**Hand-over after the customer visit: open fibre laser sheet cutter with exchange table**

The customer is a job shop that cuts mild and stainless steel in two shifts. Their present cutter stands idle while each sheet is loaded. They want the next sheet loaded while the last is cut. We expect to sell 120 machines a year at a middle price.

**Work**
- Sheets of 3000 x 1500 mm, mild steel up to 20 mm thick, cut over their whole area.
- Tables swapped within 15 s, even with cut parts tipped up 40 mm above the sheet.
- The loader starts the swap from where he cannot reach the moving tables.
- Sheets laid on at 500 to 900 mm above the floor.
- Rapid moves of 120 m/min, acceleration of 1 g, contours true to 0.1 mm.
- A day's scrap, up to 250 kg at any one spot, taken out at a long side by one person without lifting.

**Site**
- Floor space 9 x 4 m for everything but the laser source, control cabinet and blower, which stand elsewhere. Headroom is 2.3 m.
- The crane lifts 5 t. No piece may be longer than 5.5 m on the lorry.
- The customer builds a fenced, interlocked laser room with a light barrier round the table swap, so the machine itself stays open.
- Sparks, slag and fine metal dust are everywhere.

**Connections**
- 3 kW fibre source. Its fibre may not bend tighter than 120 mm radius, or 150 mm where it moves.
- Nitrogen up to 30 bar, oxygen 10 bar, compressed air 6 bar.
- Blower of 2500 m³/h on a 200 mm hose, which arrives low at the front end. Smoke must be drawn off near the cut, not thinly along the whole bed.

**Maker**
A machine builder with its own steel fabrication. Dies don't pay at this volume. The one large mill is the bottleneck, so the main frame can visit it only once.

The designer's answer:

## What the sheet and the site ask

A 20 mm sheet weighs 3 x 1.5 x 0.02 x 7850 = 707 kg. I size the tables for 25 mm, about 900 kg. A pallet adds an estimated 290 kg, so eight wheels carry 11.7 kN. If only four touch, each takes 2.9 kN.

The moving gantry with its head comes to an estimated 232 kg. At 1 g it needs 232 x 9.81 = 2280 N, plus what the motors' rotors take.

## Two tables in nine metres

| Layout | At the brief's limits | Result |
|---|---|---|
| One level, a loading place at each end | 3 x 3160 mm pallets = 9480 mm | Too long for 9 m |
| One loading place, with a lift to bring each pallet to one cutting height | Raises 1190 kg by 185 mm | Extra drive and guides, and time in every swap |
| Two fixed levels, the head reaching both | Needs a longer Z stroke | Chosen |

Slat tips lie at 795 and 610 mm. A 300 mm Z stroke takes the nozzle from 885 down to 585 mm, so it reaches both. The lower pallet passes 80 mm under the upper one. A 20 mm sheet with parts tipped 40 mm needs 60.

Two 12B chains pull the upper pallet on their upper run and the lower pallet on their lower run, so one motor moves both in opposite directions. Bringing 2380 kg to 0.57 m/s in one second takes 1360 N. Rolling resistance at 2% adds 470 N. The drive gives 2100 N. A pin locks the pallet in the bed. Rubber buffers catch only a creeping overrun: at full speed the pallets carry 0.5 x 2380 x 0.57² = 387 J, and stops for that must be sized before release.

## Fast axes over three metres

| Choice | Working | Result |
|---|---|---|
| Ball screw for the long axis | 40 mm screw, 3.5 m long, whips near 540 rpm; at 40 mm lead that is 22 m/min | Far too slow |
| Rack and pinion | 60 mm pinion at 637 rpm gives 120 m/min | Chosen for both long axes |
| Welded steel beam, 145 x 180 x 8 | 85 kg before pads and feet; 1 g then needs 2670 N, plus the rotors' share | Over the motors' rated 2650 N; only their short peak covers it |
| Cast aluminium beam | About 7600 mm² of wall x 2.2 m = 45 kg | Chosen |

The steel beam would be about twice as stiff. The cast one bows about 0.06 mm when the 62 kg carriage is pushed at 1 g in mid-span, and its own mass adds about 0.03 mm, so fine contours must run at lower acceleration. In return it carries its rail pads, feet and buffer lugs in one piece.

A servo drives each end of the gantry through 5:1, and one drives the carriage through 8:1. At 120 m/min they turn at 3180 and 5090 rpm, against limits of 4500 and 6000. Jack screws set the mesh of the Y pinions. Z has a 16 x 10 ball screw and a motor with a brake.

## Walls that carry the gantry and the smoke

A tube frame would need separate fume ducts beside it. I use two box walls of 12 mm plate under 20 mm decks; they carry the rails and are the ducts too. Eight sliding gates divide the bed into four bays. With one bay open, 0.69 m³/s passes four ports of 85 x 170 mm at 12 m/s. With all bays open it would be 3 m/s.

Inside each wall the air slows to about 4 m/s, so dust will settle. The ribs therefore leave no sill, and a plugged 125 mm hole in front lets a rake in.

Folded roofs over four of the cross tubes shed slag into four carts. Each cart's castors carry 4 x 80 kg if the load is spread. Galvanised screens keep spatter off the gates' cylinders.

## Slats, pallets and tracks

Slats are 3 mm steel with 50 mm of depth below the teeth. A sheet set down unevenly may put 1000 N on one: over the 540 mm span that is 135 N m, or 108 MPa.

The pallet's weakest section is the 12 mm cross brace, notched to 30 mm where the slat holders cross. Under a 900 kg sheet it sees about 407 N m. That is 226 MPa if the joint's welds count for nothing, so those welds must close the notch. At 20 mm sheet it is 185 MPa.

## Pieces and processes at 120 a year

| Pieces | Material | Process | What it asks of the shape |
|---|---|---|---|
| Bed | S235 | Laser-cut and sawn, welded, stress-relieved, milled | All rail, rack and bed-track faces reachable in one set-up |
| Beam | A356 | Sand-cast, milled | 1.5° draft, 4 mm stock, seven cores with openings below |
| End seats, carriage, Z plates | 6061 | Milled from plate | Two main set-ups, edges tapped in a jig |
| Pallets, loading frame | S235 | Sawn and laser-cut, welded | Stock tubes, slotted plates |
| Tracks | S355 | Sawn flat | Bed tracks milled after welding |
| Wheels, axles | C45 | Turned | Wheel treads hardened |
| Pinions | 42CrMo4 | Hobbed, hardened | Hub and teeth in one |
| Covers | DC01, 2 mm | Laser-cut, bent, powder-coated | Plain bends, no special dies |

Bought: rails, racks, servos, gearboxes, ball screw, chains, bellows, cylinders, valves, cutting head, oil pump and chiller.

## Order of assembly

1. Weld, relieve and mill the bed, then level it.
2. Fit gates, their hoses, channel floors and screens.
3. Fit the exchange drive, bolt on the loading frame with the lower pallet in it, close the chains and lower in the upper pallet.
4. Hang the skirts and side panels, all but the panel over the pallet locks. Mount rails, racks, end seats, Y drives and their bellows; add the beam, square it and set the mesh.
5. Add carriage, Z unit and head, then the beam's bellows, the hood, and the front and rear covers.
6. Fit the cable tray, drag chains and servo cables, then carts and chiller, fibre and hoses, and the release post. Hang the last panel and close the hood.

## Check against the brief

The model below does not yet hold the changes asked for here; all must be in it before release.

| Target | Verdict |
|---|---|
| Whole 3000 x 1500 sheet | Met in travel only: 3110 x 1510 mm between the limit switches; the sheet must lie within 5 mm of its place, so the pallets must get stops to lay it against |
| 20 mm sheet | Carried at rest: 185 MPa at the brace notch, under the 235 MPa yield of S235; fatigue there is still to be worked out; cutting it with 3 kW is to be tested |
| Swap in 15 s | To be tested; estimated 10 s |
| 40 mm tipped parts | Met: 20 mm to spare |
| Release out of reach | Missed without a guard between: the post stands 1273 mm from the moving pallets' chain dogs, less than a man's span with both arms; a fixed guard panel must come with the post, sized so that he can't reach past it |
| Loading at 500 to 900 mm | Met: 610 and 795 mm |
| 120 m/min | Met by gearing |
| 1 g | To be tested, since torque falls near top speed; the Y rotors' share must be worked out first |
| 0.1 mm contours | Missed at 1 g: the beam's 0.09 mm bow and the pinions' 0.08 mm backlash make 0.17 mm; the backlash must be taken up and a lower contour acceleration set, then tested |
| Scrap, 250 kg at one spot | Missed for a heap over one end, which puts about 130 kg on each of two 80 kg castors; spread along the cart it is met, at 69 kg each; each castor must take 260 kg, the whole heap and its share of the cart, and a taller one costs tray depth |
| 9 x 4 m, 2.3 m high | Met as it stands: 7.86 x 3.59 m with chiller and post, 2.01 m high; a cart pulled right out reaches 1.9 m further, 1.5 m past the 4 m: is that aisle free? |
| 5 t | Met on an estimate of 4.5 t; weigh the first machine |
| Pieces under 5.5 m | Met: the bed with its tracks is 4.85 m; the loading frame unbolts |
| Smoke near the cut | Bays met; capture to be tested |
| Sparks, slag, metal dust | To be tested: bellows cover the long axes' rails and racks; their rubber-coated fabric must be shown to stand sparks |
| Two shifts | Not shown: the life of guides, racks and pallet wheels must be calculated |
| Fibre over 120 mm radius | Drag chains hold 150; the loop in the hood, about 144, rides on the carriage and so must be widened to 150, then is to be tested; the hood may have to grow |
| Nitrogen 30 bar, oxygen 10 bar | Valves take 30 and 10 bar, the hose 100; the head is to be tested |
| Air 6 bar | Met: valves for 8 bar, cylinders for 10 |
| 200 mm hose, low in front | Met: outlet 200 mm across, its centre 200 mm above the floor |
| One visit to the large mill | Met only with an angle head on the mill: the lower tracks lie under the upper ones, and the drive shaft's bearing pads face rearward |
| Middle price | Not costed |

Also still open:
- The axis buffers guard homing and jogging at 200 mm/s. They will not stop a runaway at full speed. Shock absorbers that can must replace them, and their stroke needs room beyond the travel.
- Gaps at the bellows guards, and 8 mm between the lower pallet and the end stops, can trap a finger. Both rely on the customer's fence. Flexible lips must close these gaps, and those over and under the end stops' buffers.
- Slag from the first 170 mm of a sheet lands on the front spark shield and must be raked off. The shield must be reshaped to shed it into the first cart, or the buyer asked whether raking will do.

design.py (build123d, millimetres) builds the pieces and their assembly, and ends with product, the parts list, where each made piece names the folder of its shop programs. Its other words: bodies: what moves as one, the first standing still; joins: how the copies of a body hold; joints: a tree, each at 0 in the pose drawn; stops: copies that meet at the end of a range; loops: pins that close a linkage; couples: gears, screws, belts and cables; order: each copy with the way it comes from, and how far; show: about six seconds of the product at work; slings: cloth or cord fast to two bodies; carries: the load of its use; yearly: how many are made in a year; spec: the ratings, loads, sizes and flows of such a product; drives: what moves each axis; tools: tool points with their payload; harnesses: wires and cables with their ends, holds and runs, cut to length. Part 1 of 9:

FILE: design.py
"""Open fibre laser sheet cutter, 3000 x 1500, with two exchange pallets.

x runs along the bed (front cover at 0), y across it, z up. The machine's Y axis moves along x, its X axis along y.
Pieces of the bed, loading frame, cladding and gantry are drawn from the machine's datum, on the far (+y) side;
those of the carriage from its middle plane, those of a pallet from the middle of its underside.
"""
import math

from build123d import *


# Cladding
T = 2  # sheet of all covers, bent at an inside radius of T
B = 2 * T  # outside radius of a bend
LONG_R = 5  # inside radius of bends over 2.2 m long
CORNER_GAP = 0.3  # between two legs at a box corner
SLOT_TRAVEL = 3  # of a screw in the slotted holes of the spatter screens and the frame's side covers
FINGER_GAP = 25  # ISO 13854
HALF = 1130  # half the width over the side panels
SKIRT_Z = (190, 305)
PANEL_TOP, COVER_TOP = 785, 900
FRONT_X, CORNER_R, SEAM_Y = -280, 25, 725
RIM_W, LID_INSET, LID_CORNER = 25, 12, 8  # the front lid lies on a rim, set in from the edge
RIM_X, APRON_HALF, APRON_H = -268, 860, 90  # the rim's rear edge and its apron clear the head with the gantry's buffers squeezed by half
REAR_X, REAR_Y = (-4750, -4310), (895, 1140)
PANEL_L, PANEL_PITCH, SKIRT_PITCH = (FRONT_X - REAR_X[1]) / 2, 970, 820  # two panels a side; the skirts' screws lie clear of the legs and tray arms
PANEL_X = (REAR_X[1] + PANEL_L / 2, FRONT_X - PANEL_L / 2)
HOOK_X, HOOK_Y, HOOK_W, HOOK_DROP = (PANEL_X[0] - 700, PANEL_X[0] + 700), HALF - 18, 40, 12  # a panel's two tabs drop into its skirt, so it lifts off alone
WINDOW_Y, WINDOW_OUT = (-805, -510), 32
PANE_Y, PANE_Z = (-780, -535), (320, 885)
HATCH_Y, PUMP_HATCH_Z, DOOR_GAP, DOOR_SWING = (-772, PANE_Y[1]), (325, 522), 1, 105.5  # the window is the oil pump's door
KNUCKLE_D, LEAF_W, LEAF_T, KNUCKLES, KNUCKLE_L = 6, 16, 1, 21, 25  # its continuous hinge
ARCH_Y, ARCH_Z, ARCH_R = 780, 200, 120

# Bed: two box walls that are also the fume ducts
PLATE = 12
BED_X = (-4736, -20)
STEP_X = REAR_X[1]  # behind it the walls are low
WALL_Y, WALL_Z, TAIL_Z = (915, 1100), (204, 740), 668
BOX_Y = (WALL_Y[0] + PLATE, WALL_Y[1] - PLATE)
BED_Z = WALL_Z[0] - PLATE
DECK_Y, DECK_Z = (900, HALF - T), (740, 760)
KERB_X, KERB_W, KERB_Z = (STEP_X, -200), 15, (DECK_Z[1], 780)
CROSS_X = [-1125 - 780 * k for k in range(5)]
CROSS_W, CROSS_Z, HEAVY_WALL = 100, (204, 404), 8
BAY_X, LEG_X = CROSS_X[:4], CROSS_X[1:]
RIB_X = (*CROSS_X[:3], -3800)
BULKHEAD_X, FRONT_BULKHEAD_X = (-3260, STEP_X + PLATE / 2), -46
CLEAN_OUT_D, CLEAN_OUT_Z = 125, 282  # a rake or a suction lance reaches each duct from the front
DUCT_X, DUCT_Z, DUCT_WALL = (-480, -330), (80, 380), 6
SPIGOT_D, SPIGOT_WALL, SPIGOT_Y = 200, 3, ARCH_Y
SHIELD_T = 3  # slag roofs, spark shield, gates and hose duct
BAR_X, BAR_H = (-50, BED_X[1]), 200
LEG_Y, SOLE_Z, WEDGE_OUT = (940, 1040), (48, 60), 45
TOE_X, TOE_Y, TOE_Z = (-335, -70), (850, 1065), (25, 45)  # sole of a front leg
GATE_Y, GATE_Z, GATE_STROKE, GATE_H = 880, 330, 100, 200
LUG_X, GATE_X, PORT_X = 85, (236, 540), (250, 445)  # from the middle of the cross tube behind
LUG_T, PORT_W, PORT_H = 8, 85, 170
GUIDE_Y, GUIDE_T, GUIDE_L, REBATE = (-10, 20), 8, 380, (0.5, 3.5)  # from the gate's edge; REBATE: its play and depth
TOP_GUIDE_L = 240  # with its cylinder off, a gate slides back out of the upper guide
SCREEN_X, SCREEN_Y, SCREEN_Z = (-3690, -300), 819, (CROSS_Z[0], 437, 448, 470)  # spatter screens before the gates' cylinders and hoses; SCREEN_Z: foot, joggle and top
GRILLE_X, GRILLE_Z, GRILLE_SLOTS, GRILLE_SLOT, GRILLE_PITCH = 450, (235, 400), 13, 18, 24  # slots in a screen before each bay's ports, 1.3 times their area
CHANNEL_FLOOR_X, CHANNEL_FLOOR_Y = (BAY_X[-1] - CROSS_W / 2, DUCT_X[0] - 3), (816, WALL_Y[0] - 1)  # shuts the channel behind a screen off from the room
LIFT_X, LIFT_Y = (-4200, -200), 1050  # tapped M20 for four hoist rings
PUMP_Y, PUMP_Z = sum(PANE_Y) / 2, 340
PUMP_BOX_X, PUMP_BOX_Y, PUMP_BOX_LOW = (DUCT_X[1] + 4, -T), (HATCH_Y[0] - 20, HATCH_Y[1] + 15), 312  # a box behind the hatch walls the pump off from the exchange drive
PUMP_ROOF, PUMP_TANK, PUMP_GAP = ((PUMP_BOX_X[0], 452), (-60, 528), (PUMP_BOX_X[1], 528)), (121, 171), 4  # the roof's underside; the tank's reach and width, and the gap round it

# Loading frame
STATION_X = (-4800, -6250, -7700)
FRAME_X, FRAME_Y = (-7745, -4760), (895, 955)
FRAME_TOP_Z, FRAME_MID_Z, FRAME_CROSS_Z = (575, 655), (390, 470), (200, 280)
FRAME_HALF, FRAME_STEP_Z, FRAME_END = 975, 625, -7750
FRAME_LEG_Y, FIRST_LEG_Y, FRAME_FOOT_Y = 820, 878, 890
VENT_D = 5  # in tubes that are welded shut

# Pallets and their tracks
PALLET_L, PALLET_W, PALLET_H, SIDE_W, END_W, TUBE_WALL = 3160, 1750, 80, 80, 60, 4
PALLET_X = FRONT_X - PALLET_L / 2
PALLET_Z = (690, 505)  # undersides: upper, lower
INNER_X, INNER_Y = PALLET_L / 2 - END_W, PALLET_W / 2 - SIDE_W
SLATS, SLAT_PITCH, SLAT_T, SLAT_Z, SLAT_H = 51, 60, 3, 30, 75
TEETH, TOOTH_PITCH, TOOTH_H = 39, 40, 25
SLAT_X = [(k - SLATS // 2) * SLAT_PITCH for k in range(SLATS)]
HOLDER_Y, HOLDER_T = (-720, -270, 270, 720), 6
BRACE_X, BRACE_T, BRACE_H = (-930, -330, 330, 930), 12, 60
WHEEL_X, WHEEL_Y, WHEEL_Z, WHEEL_D = (-1290, -430, 430, 1290), 828, 20, 70  # WHEEL_Y: the flange's face
BEARING_D, BEARING_BORE, BEARING_W = 47, 20, 20.6  # 3204
WHEEL_W, RIM, SEAT_DEPTH, SHOULDER_D = 27, 6, 24, 41  # tread, flange and bearing seat
WHEEL_SEAT_D, AXLE_SEAT_D, AXLE_D, SPACER_D = BEARING_D - 0.02, BEARING_BORE - 0.02, 24.9, 24  # N7 and g6
AXLE_Z, AXLE_SLOT = (SEAT_DEPTH - BEARING_W + 0.5, PALLET_W / 2 - WHEEL_Y), 3
AXLE_STUD, BOSS_D, BOSS_Z, BOSS_TAP = (12, 20), SPACER_D - 0.1, (INNER_Y - 4 - WHEEL_Y, SEAT_DEPTH - BEARING_W), 26
WHEEL_WINDOW = (90, (WHEEL_Y - 10, WHEEL_Y + 38), 8)  # length, span across and corner radius
TRACK_Y, TRACK_H = (830, 860), 25  # a track is stitch-welded to its ledge; in the bed, its top and inner edge are milled afterwards
TRACK_Z = [z + WHEEL_Z - WHEEL_D / 2 - TRACK_H for z in PALLET_Z]  # undersides
BED_TRACK_X, FRAME_TRACK_X, LEDGE_END = (-4850, -300), (-7450, -4850), -4550

# Exchange drive: ISO 606 chain 12B
PITCH, ROLLER_D, ROLLER_W, SPROCKET_N, CHAIN_Y = 19.05, 12.07, 11.68, 19, 892
SPROCKET_R = PITCH / 2 / math.sin(math.pi / SPROCKET_N)
CHAIN_SPAN = 238.5  # pitches between the sprockets
SWAP = 216.5 * PITCH  # travel of a pallet; its tail stays 140 from the loading frame's end
WORM_H, WORM_A, WORM_G, WORM_RATIO = 72, 63, 95, 15  # worm box 063
SHAFT_X, SHAFT_Z, SHAFT_D, PILLOW_Y, PILLOW_H = BAR_X[0] - WORM_H, 637.5, 25, 830, 36.5
IDLER_X = SHAFT_X - CHAIN_SPAN * PITCH
RUN_Z = (SHAFT_Z + SPROCKET_R, SHAFT_Z - SPROCKET_R)
DOG_X, DOG_LAG = SHAFT_X - 9.5 * PITCH, 0.45  # DOG_LAG: the teeth lie against the rollers that pulled them
DOG_Z, DOG_LEG, DOG_TOOTH, DOG_REACH = (-35, 20), 4, (6, 10), (-3.5, 10)  # from the chain's middle; a tooth's section and its span
KEY_Y, KEY_L, WORM_KEY_L, KEY_W, KEY_DEPTH, SHAFT_HALF = 878, 32, 80, 8, 4, 900
KEYWAYS = ((-KEY_Y, KEY_L), (0, WORM_KEY_L), (KEY_Y, KEY_L))
ANGLE, IDLER_COLLAR = (25, 4), (40, 10)  # leg and wall of the chain guides; diameter and height of an idler spacer's foot
TAKE_UP, TAKE_UP_BLOCK, TAKE_UP_LUG = 15, (40, 20, 60), 55  # an idler slides so far each way; its nut block; the jack screw's lug ahead of it
NIP_X, NIP_Y, NIP_H, NIP_FOOT = (SHAFT_X - 73, BAR_X[0] - 6), 868, 150, 24  # the guard of a drive sprocket: its span, inner face, height and foot
HUB_D, CHAIN_SECTION, NIP_GAP = 80, (22.7, 16.1), 3  # a drive sprocket's hub, the chain's width over its pins and its height, and the guard's gap round them
PALLET_GAP = 10  # from a passing pallet to an idler's guard and shield
IDLER_SHIELD_X, IDLER_SHIELD_Y, IDLER_SHIELD_T = (BED_X[0] - 10, IDLER_X + 90), 866, 4
LOCK_X, LOCK_Y, LOCK_UP, LOCK_STROKE, LOCK_D = -3330, (901, 1000), 25, 40, 16
LOCK_SLOT = (LOCK_D + 0.5, LOCK_D + 4)  # in a pallet: close along the track, and free in height for the weldments' tolerance
PIN_D, PIN_L, PIN_NOSE, PIN_STUD, PIN_FLATS = LOCK_D - 0.06, 92, (10, 8), (8, 12), (13, (0, 8))  # nose and stud: diameter, length; flats: across, span
LOCK_BLOCK, LOCK_HATCH, HATCH_Z = 50, (LOCK_X - 125, LOCK_X + 55), PALLET_Z[1] - 50
SLOT_X, SLOT_DEPTH = 6, 4.6  # the two slots for switches: from a cylinder's middle, and deep
BUFFER = 30  # diameter and length of a rubber buffer
POST_L = BAR_X[0] - FRONT_X - BUFFER
POST_STUD, POST_FLATS, POST_TAP = (12, 20), (24, (-36, -20)), 26
CATCH_LUG, OVERRUN = ((1145, 1195), (803, 819), 48), 30  # an outgoing pallet's lugs meet buffers so far past its place
END_STOP_X, END_STOP_Y, END_STOP_Z, END_STOP_T = PALLET_X - SWAP + CATCH_LUG[0][0] - OVERRUN - BUFFER, 810, (652, 614), 20
CYLINDER_L, CYLINDER_TG, ROD_OUT = 44, 32.5, 7  # ISO 21287, bore 32: length less the stroke, hole square, rod's shoulder
CYLINDER_W, PORT_IN = 47, 8.2
PAD_D, PAD_Z, PAD_SEAT = (48, 32), (6, 12), (21, 8)  # jack pad: foot and top; its seat's diameter and floor

# Air circuit and pallet switches
G8, G4 = (9.73, 0.907), (13.16, 1.337)  # pipe threads G1/8 and G1/4: diameter, pitch
FITTINGS = {6: (G8, 6, 13, 14, 21, 17), 8: (G4, 8, 15, 16, 23, 18), 10: (G4, 8, 17, 18, 26, 20)}  # push-in, by hose: thread, its length, hexagon, height of the axis, reach, depth of the hose
COLLET = 0.3  # at rest it is so much smaller than its hose
HOSE_Y = GATE_Y - CYLINDER_W / 2 - FITTINGS[6][3]
HOSE_DUCT_X, HOSE_DUCT_Y, HOSE_DUCT_H = (BAY_X[-1] - CROSS_W / 2, -290), (820, 886), 30
TIE_X, HOSE_Z, HOSE_DROP = HOSE_DUCT_X[1] - 20, CROSS_Z[1] + 16, 60  # HOSE_DROP: a hose leaves the bundle so far ahead of its port
CROSSING_Z, CROSSING_D = 255, 25  # the hoses to the near gates pass through the cross tubes
LOCK_WAY = (-3630, 420)  # those to the locks pass through the far inner wall
AIR_Z, TERMINAL_Y = 320, 555
SERVICE_X, SERVICE_Z = -1570, 375  # the service unit stands in the open, by the gas inlets
VALVES, VALVE_PITCH, TERMINAL_L, OUTLET_UP, INLET_UP = 6, 19, 144, 62, 12
SENSOR_L, SENSOR_THREAD, SENSOR_GAP = 72, (-56, -6), 4  # inductive M12, from its face
FLAG_Y, FLAG_OUT, FLAG_T = (580, 750), 35, 4
BRACKET_Y = FLAG_Y[0] - 25
SLOW_X = FRONT_X - PALLET_L - 250  # a pallet's tail clears its slowdown switch 250 before home

# Profile rails: width, height, hole pitch, hole, counterbore, its depth; blocks: height, gap, width, length, steel length, holes along, across, thread, its depth
RAILS = {30: (28, 26, 80, 9, 14, 12), 25: (23, 22, 60, 7, 11, 9), 20: (20, 17.5, 60, 6, 9.5, 8.5)}
BLOCKS = {30: (45, 6, 60, 97.4, 70, 40, 40, 8, 10), 25: (40, 5.5, 48, 84, 58, 35, 35, 6, 8), 20: (30, 4.6, 44, 77.5, 50.5, 36, 32, 5, 6)}
# Servos by flange: bolt circle, hole, spigot, its height, flange, shaft, its length, body length, encoder
SERVOS = {130: (145, 9, 110, 6, 12, 22, 55, 156, 90), 80: (90, 6.6, 70, 3, 8, 19, 35, 125, 76), 60: (70, 5.5, 50, 3, 7.5, 14, 30, 136, 56)}
# Planetary reducers by flange: bolt circle, hole, spigot, its height, flange, shaft, its length, body length, servo, its thread, key width, key height over the shaft
REDUCERS = {115: (130, 9, 110, 12, 10, 32, 65, 128, 130, 8, 10, 3), 90: (100, 6.6, 80, 10, 8, 22, 56, 97, 80, 6, 6, 2.5)}
REDUCTION, MODULE, PINION_N, RACK_W, RACK_HOLES = {"Y": 5, "X": 8}, 2, 30, 24, 125
PINION_R, RACK_PITCH = MODULE * PINION_N / 2, math.pi * MODULE
PINION_HUBS, BACKLASH, SHRINK = {115: 54, 90: 44}, 0.08, 0.035  # hubs by reducer; SHRINK: a pinion's interference on its shaft
RACK_BACK, RACK_SCREW = RACK_W - MODULE, 13  # from the pitch line

# Y axis
Y_RANGE = (-2685, 455)
Y_RAIL, Y_RAIL_L = (-2240, 950, 785), 3600
Y_BLOCK_X = (-1290, -960)
Y_PINION = (-1255, 1040)
Y_RACK, Y_RACK_L = (Y_PINION[0] - 183 * RACK_PITCH, Y_PINION[1] - PINION_R, 803), 3250
PAD_RELIEF = 2  # milled off each side of a rack pad, where the blocks and the pinion pass
RELIEF_Z = (Y_RAIL[2] + 4, Y_RACK[2] - PAD_RELIEF)  # its floors: level with the rail's shoulder, and under the pinion
SEAT_X, SEAT_Y, SEAT_Z = (-1350, -910), (895, 1123), (830, 855)
MESH_T, LINK_T, FLANGE_T = 12, 5, 3  # mesh plates, bellows plates, bellows flanges
MESH_PLATES, MESH_TRAVEL = {115: ((128, 176), (90, 150), 8), 90: ((100, 146), (60, 124), 6)}, 6  # by reducer: outline, screws, their thread
RIDGE_L, RIDGE_Y = 170, Y_PINION[1] + 68  # on an end seat, for the jack screws that set the mesh
Y_STOP_X = (SEAT_X[0] - LINK_T + Y_RANGE[0], SEAT_X[1] + LINK_T + Y_RANGE[1])
Y_STOP_Y, Y_STOP_Z = 1055, 820
Y_BELLOWS_Y, Y_BELLOWS_Z, Y_FOLD, EAR_TOP = (890, 1115), (788, 872), 32, 896
REAR_BELLOWS_X, FRONT_BELLOWS_X, Y_FOLDS = (STEP_X + LINK_T, SEAT_X[0] - LINK_T), (SEAT_X[1] + LINK_T, -100), 80
CLOTH_T, FOLD_SHUT, FOLD_OPEN = 1, 2.5, 1.45  # a fold shuts to 2.5 and opens to 1.45 times its depth
STIFFENER_T, STIFFENER_FOLDS, GLIDE = 0.5, 4, 0.3  # frames in every fourth fold carry the cloth
RUNNER_X, RUNNER_Y = (REAR_BELLOWS_X[0] + 8, FRONT_BELLOWS_X[1] - 8), (1092, 1100)  # the Y bellows glide on the rail pad and on a runner, from anchor to anchor
RUNNER_PLAY, RUNNER_LUG, RAIL_GAP = 1, 8, 5  # a frame's two lugs straddle the runner, and keep it so far off the rail
GUARD_X, GUARD_Y, GUARD_Z = (FRONT_BELLOWS_X[0] + FLANGE_T, -635), (888, 1117), (790, 877, 907)

# Gantry and X axis
CARRIAGE_Y, X_END = 95, 760
X_RANGE = (-X_END - CARRIAGE_Y, X_END - CARRIAGE_Y)
BEAM_X, BEAM_HALF, BEAM_Z = (-1115, -975), 1100, (905, 1085)
BEAM_FOOT_X, BEAM_FOOT_Y, BEAM_FOOT_W, BEAM_FOOT_TOP = (-1163, -927), 975, 66, 880
DRAFT, STOCK, PAD_H, SHOULDER_H = 1.5, 4, 4, 4  # of the cast beam, which parts at its underside; SHOULDER_H: of the edge that a rail lies against
ROOM_Y, ROOM_L, CORE_HOLE = [312 * k for k in range(-3, 4)], 302, (70, 200, 30)  # cored rooms between ribs, and their openings below
ROOF_T = 16  # over the rooms
X_RAIL_X, X_RAIL_Z, X_RAIL_L, X_BLOCK_Y = -1000, 950, 1800, 58
X_PINION_X, X_RACK_Z, X_RACK_L = -1062, 1097, 1750
X_RACK_X = X_PINION_X - PINION_R
X_STOP_X, X_STOP_Z = -1055, 1108
X_BELLOWS_X, X_BELLOWS_Z, X_LIP_Z, X_FOLD, X_FOLDS, X_BELLOWS_END = (-1155, -911), (900, 1165), 1060, 35, 34, 965
END_BOX_X, END_BOX_Y, END_BOX_TOP, END_BOX_LOW = (-1495, -900), (955, 1125), 1168, 910
TRAY_X, TRAY_Z = (-1495, -1365), (1130, 1215)
DRIVE_LID_X, DRIVE_LID_LAP = (TRAY_X[1] + 2, -1150), 40  # the far Y drive lifts out under this lid
TRAY_POST_X, TRAY_POST_Y, STRAP_T, STRAP_R = BEAM_X[0] - 6, (-700, 0, 700), 6, 8  # STRAP_T: of most of what carries a tray or a drag chain
POST_WEB_Y, POST_X, POST_Z = -35, (-1410, -1375), (955, 1020, 1045)  # a post's web, from its screws; its upright; its underside, knee and flange's top
POST_LIP = (POST_X[0] - STRAP_R - STRAP_T - 1, 48)  # a lip at its back, to which the cables are tied: face and length
LINK_H, LINK_WALL, LINK_CHEEK, CHAIN_END_L = 50, 7.5, 10, 50  # drag chains; CHAIN_END_L: from an end bracket's back to its pin
CHAIN_SEAT_L = 38  # an end bracket's seat stops short of the first link's swing
LINK_EYE, LINK_PIN, LINK_PLAY = 42, 18, 0.2  # where two links lap: the round tab, its pin, and the gap between them
LINKS = {"X": (23, 66, 52, LINK_WALL), "Y": (21, 110, 30, 4), "Z": (15, 66, 36, LINK_WALL)}  # by axis: count, pitch, length and thickness of the cross bars
LINK_STOP_R = {"X": 125, "Y": 200, "Z": 125}  # the X and Z chains are bought with stops at R 150 (25 degrees a link), which the fibre needs; their hinges are drawn free to 30 degrees
X_CHAIN_W, Y_CHAIN_W, Z_CHAIN_W = 95, 135, 75
X_CHAIN_R, X_CHAIN_Y, X_CHAIN_RUNS = 155, -585, (575, 560)
Y_CHAIN_R, Y_CHAIN_X, Y_CHAIN_RUNS = 200, -3080, (309, 1480)
Y_TRAY_X, Y_TRAY_Y, Y_TRAY_Z = (-4830, -1720), (1150, 1310), (185, 245)
Y_LANE, Y_FLOOR, X_LANE, X_FLOOR = sum(Y_TRAY_Y) / 2, Y_TRAY_Z[0] + T, sum(TRAY_X) / 2, TRAY_Z[0] + T
ARM_T, ARM_R, ARM_W, ARM_LOW, ARM_TIP = 8, 10, 60, 72, 25  # a tray arm stands on edge: its bend, its flange on the leg, its foot and its depth at the tip
SHELF_Z, SHELF_T, SHELF_X = X_FLOOR + 1 + 2 * X_CHAIN_R, 10, -1347
RISER_X = (TRAY_X[0] + LONG_R + T, TRAY_X[1] - LONG_R - T)
RISER_Z = Y_FLOOR + 2 * Y_CHAIN_R + LINK_H + 1 + STRAP_T
STAY_X, STAY_Z = -1110, (800, 850)  # the riser's stay to the far end seat

# Carriage and Z axis
CARRIAGE_HALF, CARRIAGE_X, CARRIAGE_Z, CARRIAGE_LUG = 100, (-1175, -935), (1125, 1145), (40, 20)
Z_BASE_X, Z_BASE_Z, CHANNEL_X, CHANNEL_W = (-935, -895), (922, 1404), -915, 64
Z_RAIL_Y, Z_RAIL_L, Z_BLOCK_Z = 58, 480, (1265, 1360)
Z_SHOULDER = (Z_RAIL_Y + RAILS[20][0] / 2, CARRIAGE_HALF - 15, 3)  # the far rail lies against it: from, to, height
SLIDE_X, SLIDE_HALF, SLIDE_Z = (-865, -849), 85, (985, 1395)  # it reaches down between the cut and the Z ways, and screens them from spatter
SCREW_X, THREAD_Z, LEAD, Z_STROKE = -890, (936, 1312), 10, 300
NUT_Z, NUT_SEAT = (1246, 1303), 1293
Z_MOTOR_Z = 1419
HEAD_X, NOZZLE_Z, HEAD_Z = -795, 885, (980, 1270)
DRAWER_Z, COLLIMATOR_Z = (1030, 1058, 1086), 1180
ORIFICE, NOZZLE_BORE, NOZZLE_TAPER = 2, 6, 60
NOZZLE_CONE, NOZZLE_STUD = [(2.5, 0), (14, 10), (14, 15)], [(4.8, 15), (4.8, 16.5), (5.5, 16.5), (5.5, 20.3), (4.8, 21)]  # radius, height
Z_CHAIN_R, Z_CHAIN_Z, Z_CHAIN_RUNS, CHAIN_POST_Z = 158, 1832, (266, 332), 1436
DRAG_CHAINS = {"X": (X_CHAIN_W, X_CHAIN_R, X_CHAIN_RUNS), "Y": (Y_CHAIN_W, Y_CHAIN_R, Y_CHAIN_RUNS), "Z": (Z_CHAIN_W, Z_CHAIN_R, Z_CHAIN_RUNS)}
HOOD_HALF, HOOD_X, HOOD_Z = 115, (-1545, -712), (COVER_TOP + T + FINGER_GAP, 1572)  # it runs over the front lid
HOOD_STEPS, HOOD_SEAM = ((-1120, 1262), (-900, 1169)), HOOD_Z[1] - 30
DOOR_X, DOOR_R, DOOR_PANE_HALF, DOOR_PANE_Z = -662, 10, 48, (1180, 1560)
HINGE_Z, HINGE_T = (1015, 1477), 6

# Cables and hoses: three bundles lie side by side in the drag chains
SIGNALS, MEDIA, POWER = LANES = range(3)
Y_LANE_PITCH, X_LANE_PITCH, Z_LANE_PITCH = 42, 24, 17
X_LANES = (SIGNALS, POWER, MEDIA)  # in the X chain the fibre lies rearmost, which widens its loop in the hood
COMB_T, COMB_L, TIE_SLOT = 4, 30, (10, 4, 10)  # TIE_SLOT: length, width and pitch of the two slots that a cable tie passes
COMB_UP = 1 + LINK_WALL + COMB_T
Y_TIE_X, X_TIE_Y, RISER_TIE_Z, HOOD_TIE_X = -2360, 830, 910, -1290
FIBRE_LOOP = ((-1421, 139, 1409), (-1281, 191, 1350), (-1144, 142, 1405))  # the fibre's way through the hood keeps about R 150; it is tied at the middle point
FIBRE_RISE = ((-1392, 1232, 1020), (-1412, 1185, 1135), (-1438, 1070, 1184))  # and so does its way from the riser into the X tray
CONNECTORS = {64: (144, 57, 68, 32), 24: (144, 57, 68, 32), 16: (113, 57, 68, 25), 6: (84, 52, 54, 24)}  # heavy-duty surface housings by pins: length, width, height, gland
GLAND_L, GLAND_UP, FOOT_T = 30, 28, 3
GAS_BLOCK, GAS_UP, PLUG_L = (90, 120, 44), 22, 80
CORD_X, CORD_HOLE = -1880, 28  # the chiller's cord leaves the Y tray here
MOTOR_WINDOW = ((-1478, -1400), (930, 1120))  # the Y motors' cables leave the riser here
RISER_WINDOW = [b - a for a, b in MOTOR_WINDOW]
Y_WINDOW, X_WINDOW, WINDOW_R, LINER_T = (160, 60), (100, 140), 15, 2  # in the trays' floors; the fibre's plug passes both. All three windows have rubber liners
TAIL_WAY, TAIL_WAY_D, TAIL_TAB = (-4560, 1050), 30, (860, 168)  # the loading station's leads rise in the walls' tails, and cross on a tab under the end wall

# Limit and home sensors, door interlock and stop button
BARREL_L, BARREL_THREAD, BARREL_GAP, BARREL_PITCH = 80, (-75, -1), 2, 28  # inductive M12, flush, with a lead
Y_OVERRUN, X_OVERRUN, Z_OVERRUN = 15, 5, 3  # from where a limit trips to the buffer
Y_SENSOR_X, Y_SENSOR_Y, Y_DOG = [-1215 + k * BARREL_PITCH for k in range(3)], 908, (80, 12, 23)  # rear limit, front limit, home
X_SENSOR_X, X_LIMIT_Y, X_DOG_W, X_DOG_Z = -954, 40, 12, (1068, 1078)
UPPER_STROKE = NOZZLE_Z - (PALLET_Z[0] + SLAT_Z + SLAT_H - 15)  # while the upper pallet is in, Z is cut off 15 under its slats' tips
Z_SENSOR_Y, Z_SENSOR_Z, Z_DOG = -90, [1190 + z for z in (-BARREL_PITCH, 0, Z_STROKE - Z_OVERRUN - UPPER_STROKE)], 12  # upper limit; lower limits for the lower and the upper pallet
DOOR_SENSOR_Y, DOOR_SENSOR_Z, DOOR_LUG_X = 99, 1530, -740
SENSOR_BOX, SENSOR_PORT_PITCH = (110, 30, 20), (20, 15)
STOP_X, STOP_Z, STOP_HOLE, STOP_PLATE = -56, 835, 22.4, (60, 1)
STOP_COLLAR, STOP_NECK, STOP_DEEP, STOP_TRAVEL = (29.5, 11), 13, 47, 5  # STOP_NECK, STOP_DEEP: behind the collar
STATION_STOP_Y = 1050  # on the rear covers' backs, toward the loading station
RELEASE_AT, RELEASE_SIZE = (-4550, 2200), (100, 60, 850)  # the release button's post stands outside the fence, 1300 from the pallets
RELEASE_FOOT, RELEASE_FOOT_T, RELEASE_ANCHORS, RELEASE_TIE_Z = 360, 6, 310, (620, 380, 140)

# Junction box on the cross duct: its x points up, its y toward the near side
JUNCTION_Y, JUNCTION_Z, JUNCTION_SIZE = -310, 230, (270, 220, 80)
LID_LIP, LID_PLAY, GASKET_T, GASKET_SQUEEZE = 26, 0.25, 3, 1
BOARD_SIZE, BOARD_Y, BOARD_HOLES, STANDOFF_H = (240, 90, 2), -20, (140, 48), 10
ENTRY_Z, ENTRY_D, SEAL_SIZE, SEAL_GRIP = 18, 10, (230, 4, 24), 0.2
BULKHEAD_Z, BULKHEAD_CUT, BULKHEAD_IN = 32, (112, 35), 14  # heavy-duty bulkhead housing 24B
LUG_GAP, LOCK_WASHER_T = 1.7, 0.7  # under an earth screw's head, for the ring terminal and its washer
TIE_RAIL_T, TIE_RAIL_H, TIE_PITCH, RAIL_TIES, TIE_HOLE = 3, 32, 140, 9, 7
LEAD_Y, LEAD_SLOT_X, LEAD_TIE_X, LEAD_WAY_X = 870, -420, (-560, -1460, -2360, -3260), -3570  # the sensors' leads lie beside the hoses in their duct

# The distribution board's plugs: what each serves, its cable's diameter, and the nets by pin
VALVE_NETS, LOCK_NETS, PALLET_NETS = ([f"{net}{k + 1}" for k in range(count)] for net, count in (("VALVE", VALVES), ("LOCK", 4), ("PALLET", 4)))
STOP_NETS = ["STOP11", "STOP12", "STOP21", "STOP22"]
FIELD_PLUGS = {
    "J4": ("Valve terminal-1", 6, [*VALVE_NETS, "GND"]),
    **{f"J{5 + k}": (f"Lock switch-{k + 1}", 3.5, ["+24V_S", net]) for k, net in enumerate(LOCK_NETS)},
    **{f"J{9 + k}": (f"Pallet sensor-{k + 1}", 4.5, ["+24V_S", net, "GND"]) for k, net in enumerate(PALLET_NETS)},
    "J13": ("Stop body-1", 6, STOP_NETS),
    "J14": ("Oil pump-1", 6, ["LEVEL", "+24V_S", "PUMP", "+24V"]),
}
FIELD_PITCH = 20
CABINET_PLUGS = {"J1": (100, ["+24V", "+24V_IN", "GND", "OIL", "LEVEL"]), "J2": (-20, [*VALVE_NETS, *LOCK_NETS, *PALLET_NETS][::-1]), "J3": (40, STOP_NETS[::-1])}  # along the other edge: place, nets

# Central lubrication: each metering distributor's ports in their row, by where the line goes
OIL_PORTS = {
    "Far distributor": ("Y oil axle-2", "Y block-3", "Oil pump-1", "X distributor-1", "Near distributor-1", "Y block-4"),
    "Near distributor": ("Y oil axle-1", "Y block-1", "Far distributor-1", "Y block-2"),
    "X distributor": ("Far front block-1", "Near front block-1", "X block-2", "X block-1", "X oil axle-1", "Far distributor-1", "Z distributor-1"),
    "Z distributor": ("Z block-1", "Z block-2", "Ball nut-1", "Z block-4", "Z block-3", "X distributor-1"),
}
MAIN_LINE, OIL_LINE, OIL_INSERT, OIL_WAY = 6, 4, 10, 13  # tubes; how deep they sit in a joint; the holes that they pass
FRONT_WAY_X = CARRIAGE_X[1] - 11  # the lines to the front blocks pass the carriage plate here
OIL_PITCH, OIL_BAR, OIL_PORT_H = 14, (16, 14), 30
OIL_JOINT, OIL_JOINT_OUT, OIL_JOINT_LEG = 8, 7, 18  # the elbow that a guide block comes with
FELT_N, FELT_Z, FELT_BORE, FELT_PORT_Z = 18, (-24, -4), 12, 37  # oiling gears, from the underside of the plate that carries them
FELT_R = MODULE * FELT_N / 2
FELT_SLOT = (2 * (PINION_R - FELT_R) + MESH_TRAVEL, 10)  # in a mesh plate: between centres, and wide
FELT_ALONG = {115: -11.5 * RACK_PITCH, 90: 9 * RACK_PITCH}  # from the pinion, by reducer

# Scrap carts and chiller
CARTS = ((-800, -1170), (-1432, -1200), (-2262, -1108), (-3100, -1108))  # middle of each handle's bar
CART_W, CART_L, CART_Z = 540, 1700, (66, SKIRT_Z[0] - 25)  # the rim passes 21 under the skirt's screws
HANDLE_W, HANDLE_OUT, HANDLE_Z, HANDLE_D, HANDLE_R = 310, 300, (88, 148), 22, 40
HANDLE_HALF = [(HANDLE_W / 2, -CART_L / 2, HANDLE_Z[0]), *[(HANDLE_W / 2 - step, -CART_L / 2 - HANDLE_OUT, z) for step, z in zip((0, 55), HANDLE_Z)]]
HANDLE_PATH = HANDLE_HALF + [(-x, y, z) for x, y, z in HANDLE_HALF[::-1]]
CHILLER, CHILLER_SIZE, CHILLER_Z, FAN_R = (-3885, 1735), (580, 470), (70, 938), 190

X, Y, Z = Vector(1, 0, 0), Vector(0, 1, 0), Vector(0, 0, 1)
SIDES = (-1, 1)  # near, far
ADD, CUT = Mode.ADD, Mode.SUBTRACT
BOTH = (True, True)
CLEAR = {3: 3.2, 4: 4.5, 5: 5.5, 6: 6.6, 8: 9, 10: 11, 12: 13.5}  # ISO 273
COARSE = {3: 0.5, 4: 0.7, 5: 0.8, 6: 1, 8: 1.25, 10: 1.5, 12: 1.75, 16: 2, 20: 2.5}  # ISO 261


def frame(origin, z_dir, x_dir=None):
    return Location(Plane(origin=origin, x_dir=x_dir, z_dir=z_dir))


def seats(way, points):
    """Places on a face that looks toward way: where a screw's head bears, or a hole begins."""
    return [frame(p, way) for p in points]


def within(outer, inner):
    return [a * b for a in outer for b in inner]


def about(middle, size):
    return (middle - size / 2, middle + size / 2)


def square(along, across, z=0):
    return [(a * along / 2, b * across / 2, z) for a in SIDES for b in SIDES]


def circle4(d, z=0):
    return square(d / math.sqrt(2), d / math.sqrt(2), z)


def spaced(length, pitch):
    count = int(length // pitch)
    return [(k - (count - 1) / 2) * pitch for k in range(count)]


def rail_seats(size, length):
    _, high, pitch, _, _, sink = RAILS[size]
    return [Pos(x, 0, high - sink) for x in spaced(length, pitch)]


def block_seats(size, grip):
    return [Pos(p) for p in square(*BLOCKS[size][5:7], BLOCKS[size][0] + grip)]


def rack_seats(length):
    return [Pos(x, -RACK_SCREW, RACK_W - 7) for x in spaced(length, RACK_HOLES)]


def flange_seats(row):
    return seats(-Z, circle4(row[0], -row[4]))


def cylinder_seats(way, z):
    return seats(way, [(s * CYLINDER_TG / 2, s * CYLINDER_TG / 2, z) for s in SIDES])


def port_seats(stroke, hose_way):
    """A cylinder's two ports, the cap end first."""
    return [frame((-CYLINDER_W / 2, 0, z), -X, hose_way) for z in (PORT_IN, CYLINDER_L + stroke - PORT_IN)]


def servo_sockets(size):
    """Mouths of the power and encoder sockets."""
    body, encoder = SERVOS[size][7:]
    return seats(Y, [(0, 0.65 * size, z) for z in (-0.35 * body, 0.45 * encoder - body)])


def foot_seats(length, width):
    return [Pos(s * (length / 2 + 6), s * (width / 2 - 5), FOOT_T) for s in SIDES]


def gland_mouth(pins, way=-X):
    return frame(way * (CONNECTORS[pins][0] / 2 + GLAND_L) + GLAND_UP * Z, way)


def oil_joint(size, way=Z):
    """The mouth of a guide block's oil elbow."""
    high, _, _, length = BLOCKS[size][:4]
    return frame(Vector(length / 2 + OIL_JOINT_OUT, 0, high - 6) + way * OIL_JOINT_LEG, way)


def oil_outlets(name):
    return [Pos(x, 0, OIL_PORT_H) for x in spaced(len(OIL_PORTS[name]) * OIL_PITCH, OIL_PITCH)]


def distributor_seats(name):
    return [Pos(x, 0, OIL_BAR[1]) for x in about(0, (len(OIL_PORTS[name]) + 1) * OIL_PITCH)]


def rail_ties(count=RAIL_TIES):
    return [frame((x, TIE_RAIL_T / 2, TIE_RAIL_H / 2 + 2), Y, X) for x in spaced(count * TIE_PITCH, TIE_PITCH)]


def stud_profile(d, length, shoulder, pitch=None):
    """A threaded stud under a shoulder, as (radius, z) from its tip: chamfer, thread and relief."""
    pitch = pitch or COARSE[d]
    tip, root = shoulder - length, d / 2 - 0.8 * pitch
    return [(0, tip), (root, tip), (d / 2, tip + 0.8 * pitch), (d / 2, shoulder - 2 * pitch), (root, shoulder - 2 * pitch), (root, shoulder)]


def chain_pins(axis, travel=0):
    """A drag chain's pins, from the fixed bracket to the moving one, when that has gone so far toward the bend.
    As drawn the bend's centre is the origin, the fixed run lies below, and both runs go toward -x."""
    (count, pitch), (_, radius, runs) = LINKS[axis][:2], DRAG_CHAINS[axis]
    first, last, centre = CHAIN_END_L - runs[0], CHAIN_END_L - runs[1] + travel, travel / 2

    def point(s):
        turn = min(max(s, 0) / radius, math.pi)
        return Vector(centre + radius * math.sin(turn) + (s - turn * radius) * math.cos(turn), 0, -radius * math.cos(turn))

    for _ in range(4):  # the bend rolls on until the last pin meets its bracket
        s = first - centre
        pins = [point(s)]
        while len(pins) <= count:
            while (short := pitch - (point(s) - pins[-1]).length) > 1e-6:
                s += short
            pins.append(point(s))
        centre += (last - pins[-1].X) / 2
    return pins


def link_fold(axis):
    """The angle between two links at their stops in the bend."""
    return math.degrees(2 * math.asin(LINKS[axis][1] / 2 / LINK_STOP_R[axis]))


def link_places(axis):
    pins = chain_pins(axis)
    return [frame(a, (b - a).cross(Y), b - a) for a, b in zip(pins, pins[1:])]


def drag_chain_seats(wide, level, run, side):
    """An end bracket's screws, in its lower (side 1) or upper (side -1) wall."""
    return seats(side * Z, [(CHAIN_END_L / 2 - run, s * (wide / 2 - 22), level - side * (LINK_H / 2 - LINK_WALL)) for s in SIDES])


def saddle_seats(tray, radius, run):
    """The screws of a drag chain's fixed end, in the side wall of its tray."""
    return seats(-Y, [(x, (tray[0] - tray[1]) / 2, -radius) for x in about(CHAIN_END_L / 2 - run, 26)])


def lanes(middle, pitch, count=len(LANES)):
    """Where the bundles are tied: z points out of the face that they lie on, x along them."""
    return [middle * Pos(0, (MEDIA - lane) * pitch, 0) for lane in LANES[:count]]


def comb_seats(pitch, level, run, side, count=len(LANES)):
    """The ties on the comb of that end bracket."""
    return lanes(frame((-run - COMB_L / 2, 0, level - side * (LINK_H / 2 - LINK_WALL - COMB_T)), side * Z, X), side * pitch, count)


# Where the units stand
HERE = [Location()]
CARRIAGE = [Pos(0, CARRIAGE_Y, 0)]
PALLETS = [Pos(PALLET_X, 0, PALLET_Z[0]), Pos(PALLET_X - SWAP, 0, PALLET_Z[1])]
WHEELS = [frame((x, s * WHEEL_Y, WHEEL_Z), s * Y) for s in SIDES for x in WHEEL_X]
Y_RAILS = [Pos(Y_RAIL[0], s * Y_RAIL[1], Y_RAIL[2]) for s in SIDES]
Y_BLOCKS = [frame((x, s * Y_RAIL[1], Y_RAIL[2]), Z, -end * X) for s in SIDES for x, end in zip(Y_BLOCK_X, SIDES)]  # the oil elbows face each other
Y_RACKS = [frame((Y_RACK[0], s * Y_RACK[1], Y_RACK[2]), Z, s * X) for s in SIDES]
Y_REDUCERS = [frame((Y_PINION[0], s * Y_PINION[1], SEAT_Z[1] + MESH_T), -Z, -Y) for s in SIDES]
Y_MOTORS = within(Y_REDUCERS, [Pos(0, 0, -REDUCERS[115][7])])
X_RAILS = [frame((X_RAIL_X, 0, BEAM_Z[1]), Z, Y), frame((BEAM_X[1], 0, X_RAIL_Z), X, Y)]
X_BLOCKS = within(X_RAILS, [frame((s * X_BLOCK_Y, 0, 0), Z, -s * X) for s in SIDES])
X_RACKS = [frame((X_RACK_X, 0, X_RACK_Z), Z, -Y)]
X_REDUCER = [frame((X_PINION_X, 0, CARRIAGE_Z[1] + MESH_T), -Z, -X)]
X_MOTOR = within(X_REDUCER, [Pos(0, 0, -REDUCERS[90][7]) * Rot(0, 0, -90)])
Z_RAILS = [frame((Z_BASE_X[1], s * Z_RAIL_Y, Z_BASE_Z[0] + Z_RAIL_L / 2), X, Z) for s in SIDES]
Z_BLOCKS = [frame((Z_BASE_X[1], s * Z_RAIL_Y, z), X, -Z) for s in SIDES for z in Z_BLOCK_Z]
Z_MOTOR = [Pos(SCREW_X, 0, Z_MOTOR_Z)]
FIXED_SUPPORT, FREE_SUPPORT = ([frame((SCREW_X, 0, z), -Z, Y)] for z in (THREAD_Z[1], THREAD_Z[0] - 4))
BALL_NUT = [Pos(SCREW_X, 0, NUT_SEAT)]
HINGES = [Pos(HOOD_X[1] + 0.5, -HOOD_HALF - HINGE_T, z) for z in HINGE_Z]
CATCH = [Pos(HOOD_X[1] - 9, HOOD_HALF - T, sum(HOOD_Z) / 2)]
WORM_BOX = [frame((BAR_X[0], 0, SHAFT_Z), -X, Z)]
PALLET_MOTOR = [Pos(SHAFT_X - WORM_A, 0, SHAFT_Z - WORM_G)]
PILLOWS = [frame((SHAFT_X + PILLOW_H, s * PILLOW_Y, SHAFT_Z), -X, Z) for s in SIDES]
SPROCKETS = [frame((SHAFT_X, s * CHAIN_Y, SHAFT_Z), -s * Y, Z) for s in SIDES]
IDLERS = [frame((IDLER_X, s * CHAIN_Y, SHAFT_Z), -s * Y, -Z) for s in SIDES]
GATE_CYLINDERS = [frame((x + LUG_X, s * GATE_Y, GATE_Z), X, s * Y) for s in SIDES for x in BAY_X]
GATE_RAILS, GATE_GUIDES = ([frame((x + PORT_X[1] + (GUIDE_L - length) / 2, s * WALL_Y[0], GATE_Z + up * GATE_H / 2), -s * Y, s * up * X) for s in SIDES for x in BAY_X] for up, length in zip(SIDES, (GUIDE_L, TOP_GUIDE_L)))
CLEAN_OUTS = seats(X, [(FRONT_BULKHEAD_X + PLATE / 2, s * sum(BOX_Y) / 2, CLEAN_OUT_Z) for s in SIDES])
SERVICE_HINGE = [Pos(KNUCKLE_D / 2 + 0.5, WINDOW_Y[1] + KNUCKLE_D / 2 + 0.5, sum(PANE_Z) / 2)]
LOCK_CYLINDERS = [frame((LOCK_X, LOCK_Y[1] + CYLINDER_L + LOCK_STROKE, z + LOCK_UP), -Y, X) for z in PALLET_Z]
X_CHAIN = [frame((X_LANE, X_CHAIN_Y, SHELF_Z + LINK_H / 2 - X_CHAIN_R), Z, -Y)]
Y_CHAIN = [frame((Y_CHAIN_X, Y_LANE, Y_FLOOR + 1 + LINK_H / 2 + Y_CHAIN_R), Z, -X)]
Z_CHAIN = [frame((HEAD_X - Z_CHAIN_R, 0, Z_CHAIN_Z), X, Z)]
CART_PLACES = [Pos(x, y + HANDLE_OUT + CART_L / 2, 0) for x, y in CARTS]
CASTORS = [Pos(p) for p in square(CART_W - 100, CART_L - 300, CART_Z[0])]
Y_BUFFERS = [frame((x - way * BUFFER, s * Y_STOP_Y, Y_STOP_Z), way * X, Z) for s in SIDES for x, way in zip(Y_STOP_X, (1, -1))]
X_LUGS, X_LUG_T = ((X_END + CARRIAGE_HALF + BUFFER, -1), (X_BELLOWS_END, 1)), 20  # on the beam, for a buffer and an end plate: face, and the way it looks
X_BUFFERS = [frame((X_STOP_X, s * X_LUGS[0][0], X_STOP_Z), -s * Y) for s in SIDES]
PALLET_BUFFERS = seats(-X, [(FRONT_X + BUFFER, s * 400, z) for z in (710, 565) for s in SIDES])
POST_FEET = within(PALLET_BUFFERS, [Pos(0, 0, -POST_L)])
END_BUFFERS = seats(X, [(END_STOP_X, s * END_STOP_Y, z) for s in SIDES for z in END_STOP_Z])
TAKE_UPS = [Pos(IDLER_X, s * (BOX_Y[0] + TAKE_UP_BLOCK[1] / 2), SHAFT_Z) for s in SIDES]
TAKE_UP_LUGS = [frame((IDLER_X + TAKE_UP_LUG, s * (BOX_Y[0] + 14), SHAFT_Z), X, s * Y) for s in SIDES]
STOP_SWITCHES = [frame((FRONT_X + FLAG_OUT - 10, FLAG_Y[0] - SENSOR_GAP, z + PALLET_H / 2), Y, X) for z in PALLET_Z]
SLOW_SWITCHES = [frame((SLOW_X, PALLET_W / 2 + SENSOR_GAP, z + up), -Y, X) for z, up in zip(PALLET_Z, (38, 20))]  # over and under the chain dogs' ways
SERVICE_UNIT = [frame((SERVICE_X, Y_TRAY_Y[0], SERVICE_Z), Z, -X)]
SERVICE_PORTS = [frame((s * 47, -30, 0), s * X, -Z) for s in SIDES]
DUMP_VALVE = within(SERVICE_UNIT, SERVICE_PORTS[:1])
TERMINAL = [frame((DUCT_X[1], TERMINAL_Y, AIR_Z), X, Y)]
VALVE_X = spaced(VALVES * VALVE_PITCH, VALVE_PITCH)
OUTLETS = [Pos(x, s * VALVE_PITCH / 2, OUTLET_UP) for x in VALVE_X[::-1] for s in SIDES]
INLET = frame((-TERMINAL_L / 2 - 12, 0, INLET_UP), -X)
TERMINAL_SOCKET = frame((0, -84, INLET_UP), -Y)
GATE_PORTS = within(GATE_CYLINDERS, port_seats(GATE_STROKE, Y))
LOCK_PORTS = within(LOCK_CYLINDERS, port_seats(LOCK_STROKE, -Y))
LOCK_SWITCHES = within(LOCK_CYLINDERS, [Pos(s * SLOT_X, 0, z) for s, z in zip(SIDES, (22, 22 + LOCK_STROKE))])  # over the piston at each end of its stroke
SWITCH_SCREW = seats(-Y, [(0, -CYLINDER_W / 2, 9)])
SWITCH_LEAD, SENSOR_SOCKET = frame((0, -CYLINDER_W / 2, -9), -Y), frame((6 - SENSOR_L) * Z, -Z)
AXIS_CONNECTORS = [Pos(-2060, Y_LANE + s * Y_LANE_PITCH, Y_FLOOR) for s in SIDES]  # signals, power
PALLET_CONNECTOR = [frame((DUCT_X[1], -90, 135), X, -Y)]
STATION_CONNECTOR = [frame((Y_TRAY_X[0] + 35, Y_LANE, Y_FLOOR), Z, Y)]
Y_LINER, X_LINER = [Pos(Y_TIE_X + 120, Y_LANE, Y_FLOOR)], [Pos(X_LANE, Y_LANE, X_FLOOR)]
RISER_LINER = [frame((sum(MOTOR_WINDOW[0]) / 2, Y_TRAY_Y[0] + T, sum(MOTOR_WINDOW[1]) / 2), Y, X)]
CORD_GROMMET = seats(Y, [(CORD_X, Y_TRAY_Y[1], Y_FLOOR + GLAND_UP)])
GAS_PANEL = [Pos(-1800, Y_LANE, Y_FLOOR)]
GAS_OUTLET = frame((-GAS_BLOCK[0] / 2 - 20, 0, GAS_UP), -X)
MOTOR_GLAND = frame((0, 108, -182), -Z)
CHILLER_PORTS = seats(X, [(CHILLER_SIZE[0] / 2 + 20, y, 160) for y in (-150, -100)])  # the head's circuit: out, back
GAS_PORT = [frame((0, 45, HEAD_Z[0] + 18), Y, Z)]
WATER_PORTS = [frame((45, s * 30, HEAD_Z[1] - 20), X, Z) for s in SIDES]
HEAD_SOCKET = Pos(25, -33, HEAD_Z[1] + 12)
PLUG_ELBOWS = [frame((0, s * 14, 30), s * Y, way) for s, way in ((1, X), (-1, Z))]  # the fibre plug's water jacket: in, out

GAS_GLAND = frame((-GAS_BLOCK[0] / 2 - 20, -Y_LANE_PITCH, GLAND_UP), -X)
CHILLER_GLAND = frame((CHILLER_SIZE[0] / 2 + 25, 100, 130), X)
ALARM_GLAND = frame((-CHILLER_SIZE[0] / 2 - 25, -100, 130), -X)
Y_SENSORS = seats(-Z, [(x, Y_SENSOR_Y, DECK_Z[1] + Y_DOG[2] + BARREL_GAP) for x in Y_SENSOR_X])
Y_DOGS = [Pos(x + end - s * (Y_OVERRUN - Y_DOG[0] / 2), Y_SENSOR_Y, DECK_Z[1]) for s, x, end in zip(SIDES, Y_SENSOR_X, Y_RANGE)]
X_SENSORS = seats(-Z, [(X_SENSOR_X, y, X_DOG_Z[1] + BARREL_GAP) for y in (-X_LIMIT_Y, X_LIMIT_Y, -X_LIMIT_Y - BARREL_PITCH)])  # near limit, far limit, home
Z_SENSORS = [frame((SLIDE_X[0] - BARREL_GAP, Z_SENSOR_Y, z), X, Z) for z in Z_SENSOR_Z]
DOOR_SENSOR = [frame((HOOD_X[1] + 1 - BARREL_GAP, DOOR_SENSOR_Y, DOOR_SENSOR_Z), X, Z)]
SENSOR_HUB = [frame((Z_BASE_X[0], -30, 1255), -X, Z)]
HUB_PORTS = [Pos(k * SENSOR_PORT_PITCH[0], s * SENSOR_PORT_PITCH[1] / 2, SENSOR_BOX[2]) for k in spaced(4, 1) for s in SIDES]
HUB_GLAND = frame((SENSOR_BOX[0] / 2 + 12, 0, SENSOR_BOX[2] / 2), X)
STOP_BUTTONS = [frame((STOP_X, HALF + STOP_PLATE[1], STOP_Z), Y, Z), *[frame((REAR_X[0] - STOP_PLATE[1], s * STATION_STOP_Y, STOP_Z), -X, Z) for s in SIDES]]
RELEASE_POST, RELEASE_SEAT = [Pos(RELEASE_AT)], [Pos(0, 0, RELEASE_SIZE[2])]
RELEASE_BUTTON = within(RELEASE_POST, RELEASE_SEAT)
BUTTON_SOCKET = frame(-STOP_DEEP * Z, -Z)
JUNCTION = [frame((DUCT_X[1], JUNCTION_Y, JUNCTION_Z), X, Z)]
BOARD = [Pos(0, BOARD_Y, STANDOFF_H)]
FIELD_X = dict(zip(FIELD_PLUGS, spaced(len(FIELD_PLUGS) * FIELD_PITCH, FIELD_PITCH)))
ENTRIES = {ref: frame((x, -JUNCTION_SIZE[1] / 2, ENTRY_Z), -Y) for ref, x in FIELD_X.items()}
BULKHEAD_SOCKET = [frame((0, JUNCTION_SIZE[1] / 2, BULKHEAD_Z), Y, X)]
PUMP_OUTLET, PUMP_SOCKET = seats(Y, [(80, 94, 28), (30, 98, 75)])
DISTRIBUTORS = {"Far distributor": [Pos(-1168, 945, SEAT_Z[1])], "Near distributor": [Pos(-1168 - OIL_PITCH, -945, SEAT_Z[1])],
                "X distributor": [frame((Z_BASE_X[0], 78, 1245), -X, Z)], "Z distributor": [frame((SLIDE_X[1], 8 - SLIDE_HALF, 1160), X, -Z)]}
Y_FELTS = [frame((Y_PINION[0] + FELT_ALONG[115], s * (Y_RACK[1] + FELT_R), SEAT_Z[0]), Z, -Y) * Rot(0, 0, 180 / FELT_N) for s in SIDES]
X_FELT = [Pos(X_RACK_X + FELT_R, FELT_ALONG[90], CARRIAGE_Z[0])]
NUT_JOINT = frame((36, 0, (NUT_Z[1] - NUT_SEAT) / 2), X)

# Cable ties: each place holds a bundle, and cuts the slots in the piece under it
Y_TRAY_TIES = lanes(frame((Y_TIE_X, Y_LANE, Y_FLOOR + COMB_UP), Z, -X), Y_LANE_PITCH)
Y_COMB = comb_seats(Y_LANE_PITCH, Y_CHAIN_R, Y_CHAIN_RUNS[1], -1)
RISER_TIES = lanes(frame((RISER_X[1] - T, Y_LANE, RISER_TIE_Z), -X, Z), -Y_LANE_PITCH)
POST_TIES = {lane: frame((POST_LIP[0], POST_WEB_Y + 30, z), -X, -Y) for lane, z in ((SIGNALS, 1000), (POWER, 1028), (MEDIA, 972))}
X_TRAY_TIES = lanes(frame((X_LANE, X_TIE_Y, X_FLOOR + COMB_UP), Z, -Y), X_LANE_PITCH)
X_COMB = comb_seats(X_LANE_PITCH, X_CHAIN_R, X_CHAIN_RUNS[1], 1)
HOOD_TIES = {lane: frame((HOOD_TIE_X, y, HOOD_STEPS[0][1] + T), Z, X) for lane, y in ((SIGNALS, 0), (POWER, 55))}
Z_COMB, Z_END_COMB = (comb_seats(Z_LANE_PITCH, s * Z_CHAIN_R, run, s, 2) for s, run in zip(SIDES, Z_CHAIN_RUNS))
TIE_RAILS = [frame((DUCT_X[1] - 16, 220, DUCT_Z[1]), Z, -Y), frame((DUCT_X[1] - 50, 220, DUCT_Z[0]), -Z, Y), frame((-1150, 1045, BED_Z), -Z, -X)]  # on and under the cross duct, under the far wall
TIE_LUG = [frame((BAR_X[0] + 6, 740, SHAFT_Z + BAR_H / 2), Z, Y)]
LEAD_TIES = [Pos(x, LEAD_Y, CROSS_Z[1] + SHIELD_T) for x in LEAD_TIE_X]
BRACKET_TIES = [frame((SHAFT_X - 60, BRACKET_Y, z), -Y, Z) for z in (SHAFT_Z - 50, SHAFT_Z + 85)]
ANCHOR_TIE = frame((LINK_T, 945, 810), X, Y)
ARM_TIE = frame((ARM_T - ARM_W / 2, Y_TRAY_Y[0], 150), X, Y)
SEAT_TIE = frame((-1270, SEAT_Y[0] + 3, SEAT_Z[1]), Z, X)  # seat, slide and lock ties pass round the edge and through a hole
SLIDE_TIES = [frame((SLIDE_X[1], SLIDE_HALF - 3, z), X, Z) for z in (1160, 1305)]
LOCK_TIES = [frame((LOCK_HATCH[0] - 3, BOX_Y[1], 590), -Y, Z), frame((LOCK_HATCH[0] + 30, BOX_Y[1], HATCH_Z - 3), -Y, -X)]  # at the hand hole, for the upper and the lower lock's switches
OIL_TIE = frame((SLIDE_X[1], 0, 1322), X, Y)
HUB_TIE = frame((HOOD_STEPS[0][0] - 40, -60, HOOD_STEPS[0][1] + T), Z, X)
CHAIN_POST_TIE = frame((-1000, 0, CHAIN_POST_Z + STRAP_T), Z, Y)
FIBRE_TIE = frame(Vector(FIBRE_LOOP[1]) + 11 * Y, -Y, X)
TAB_TIES = [frame((BED_X[0] + 10, y, TAIL_TAB[1] + 16), -X, Y) for y in spaced(13 * TIE_PITCH, TIE_PITCH)[::-1]]
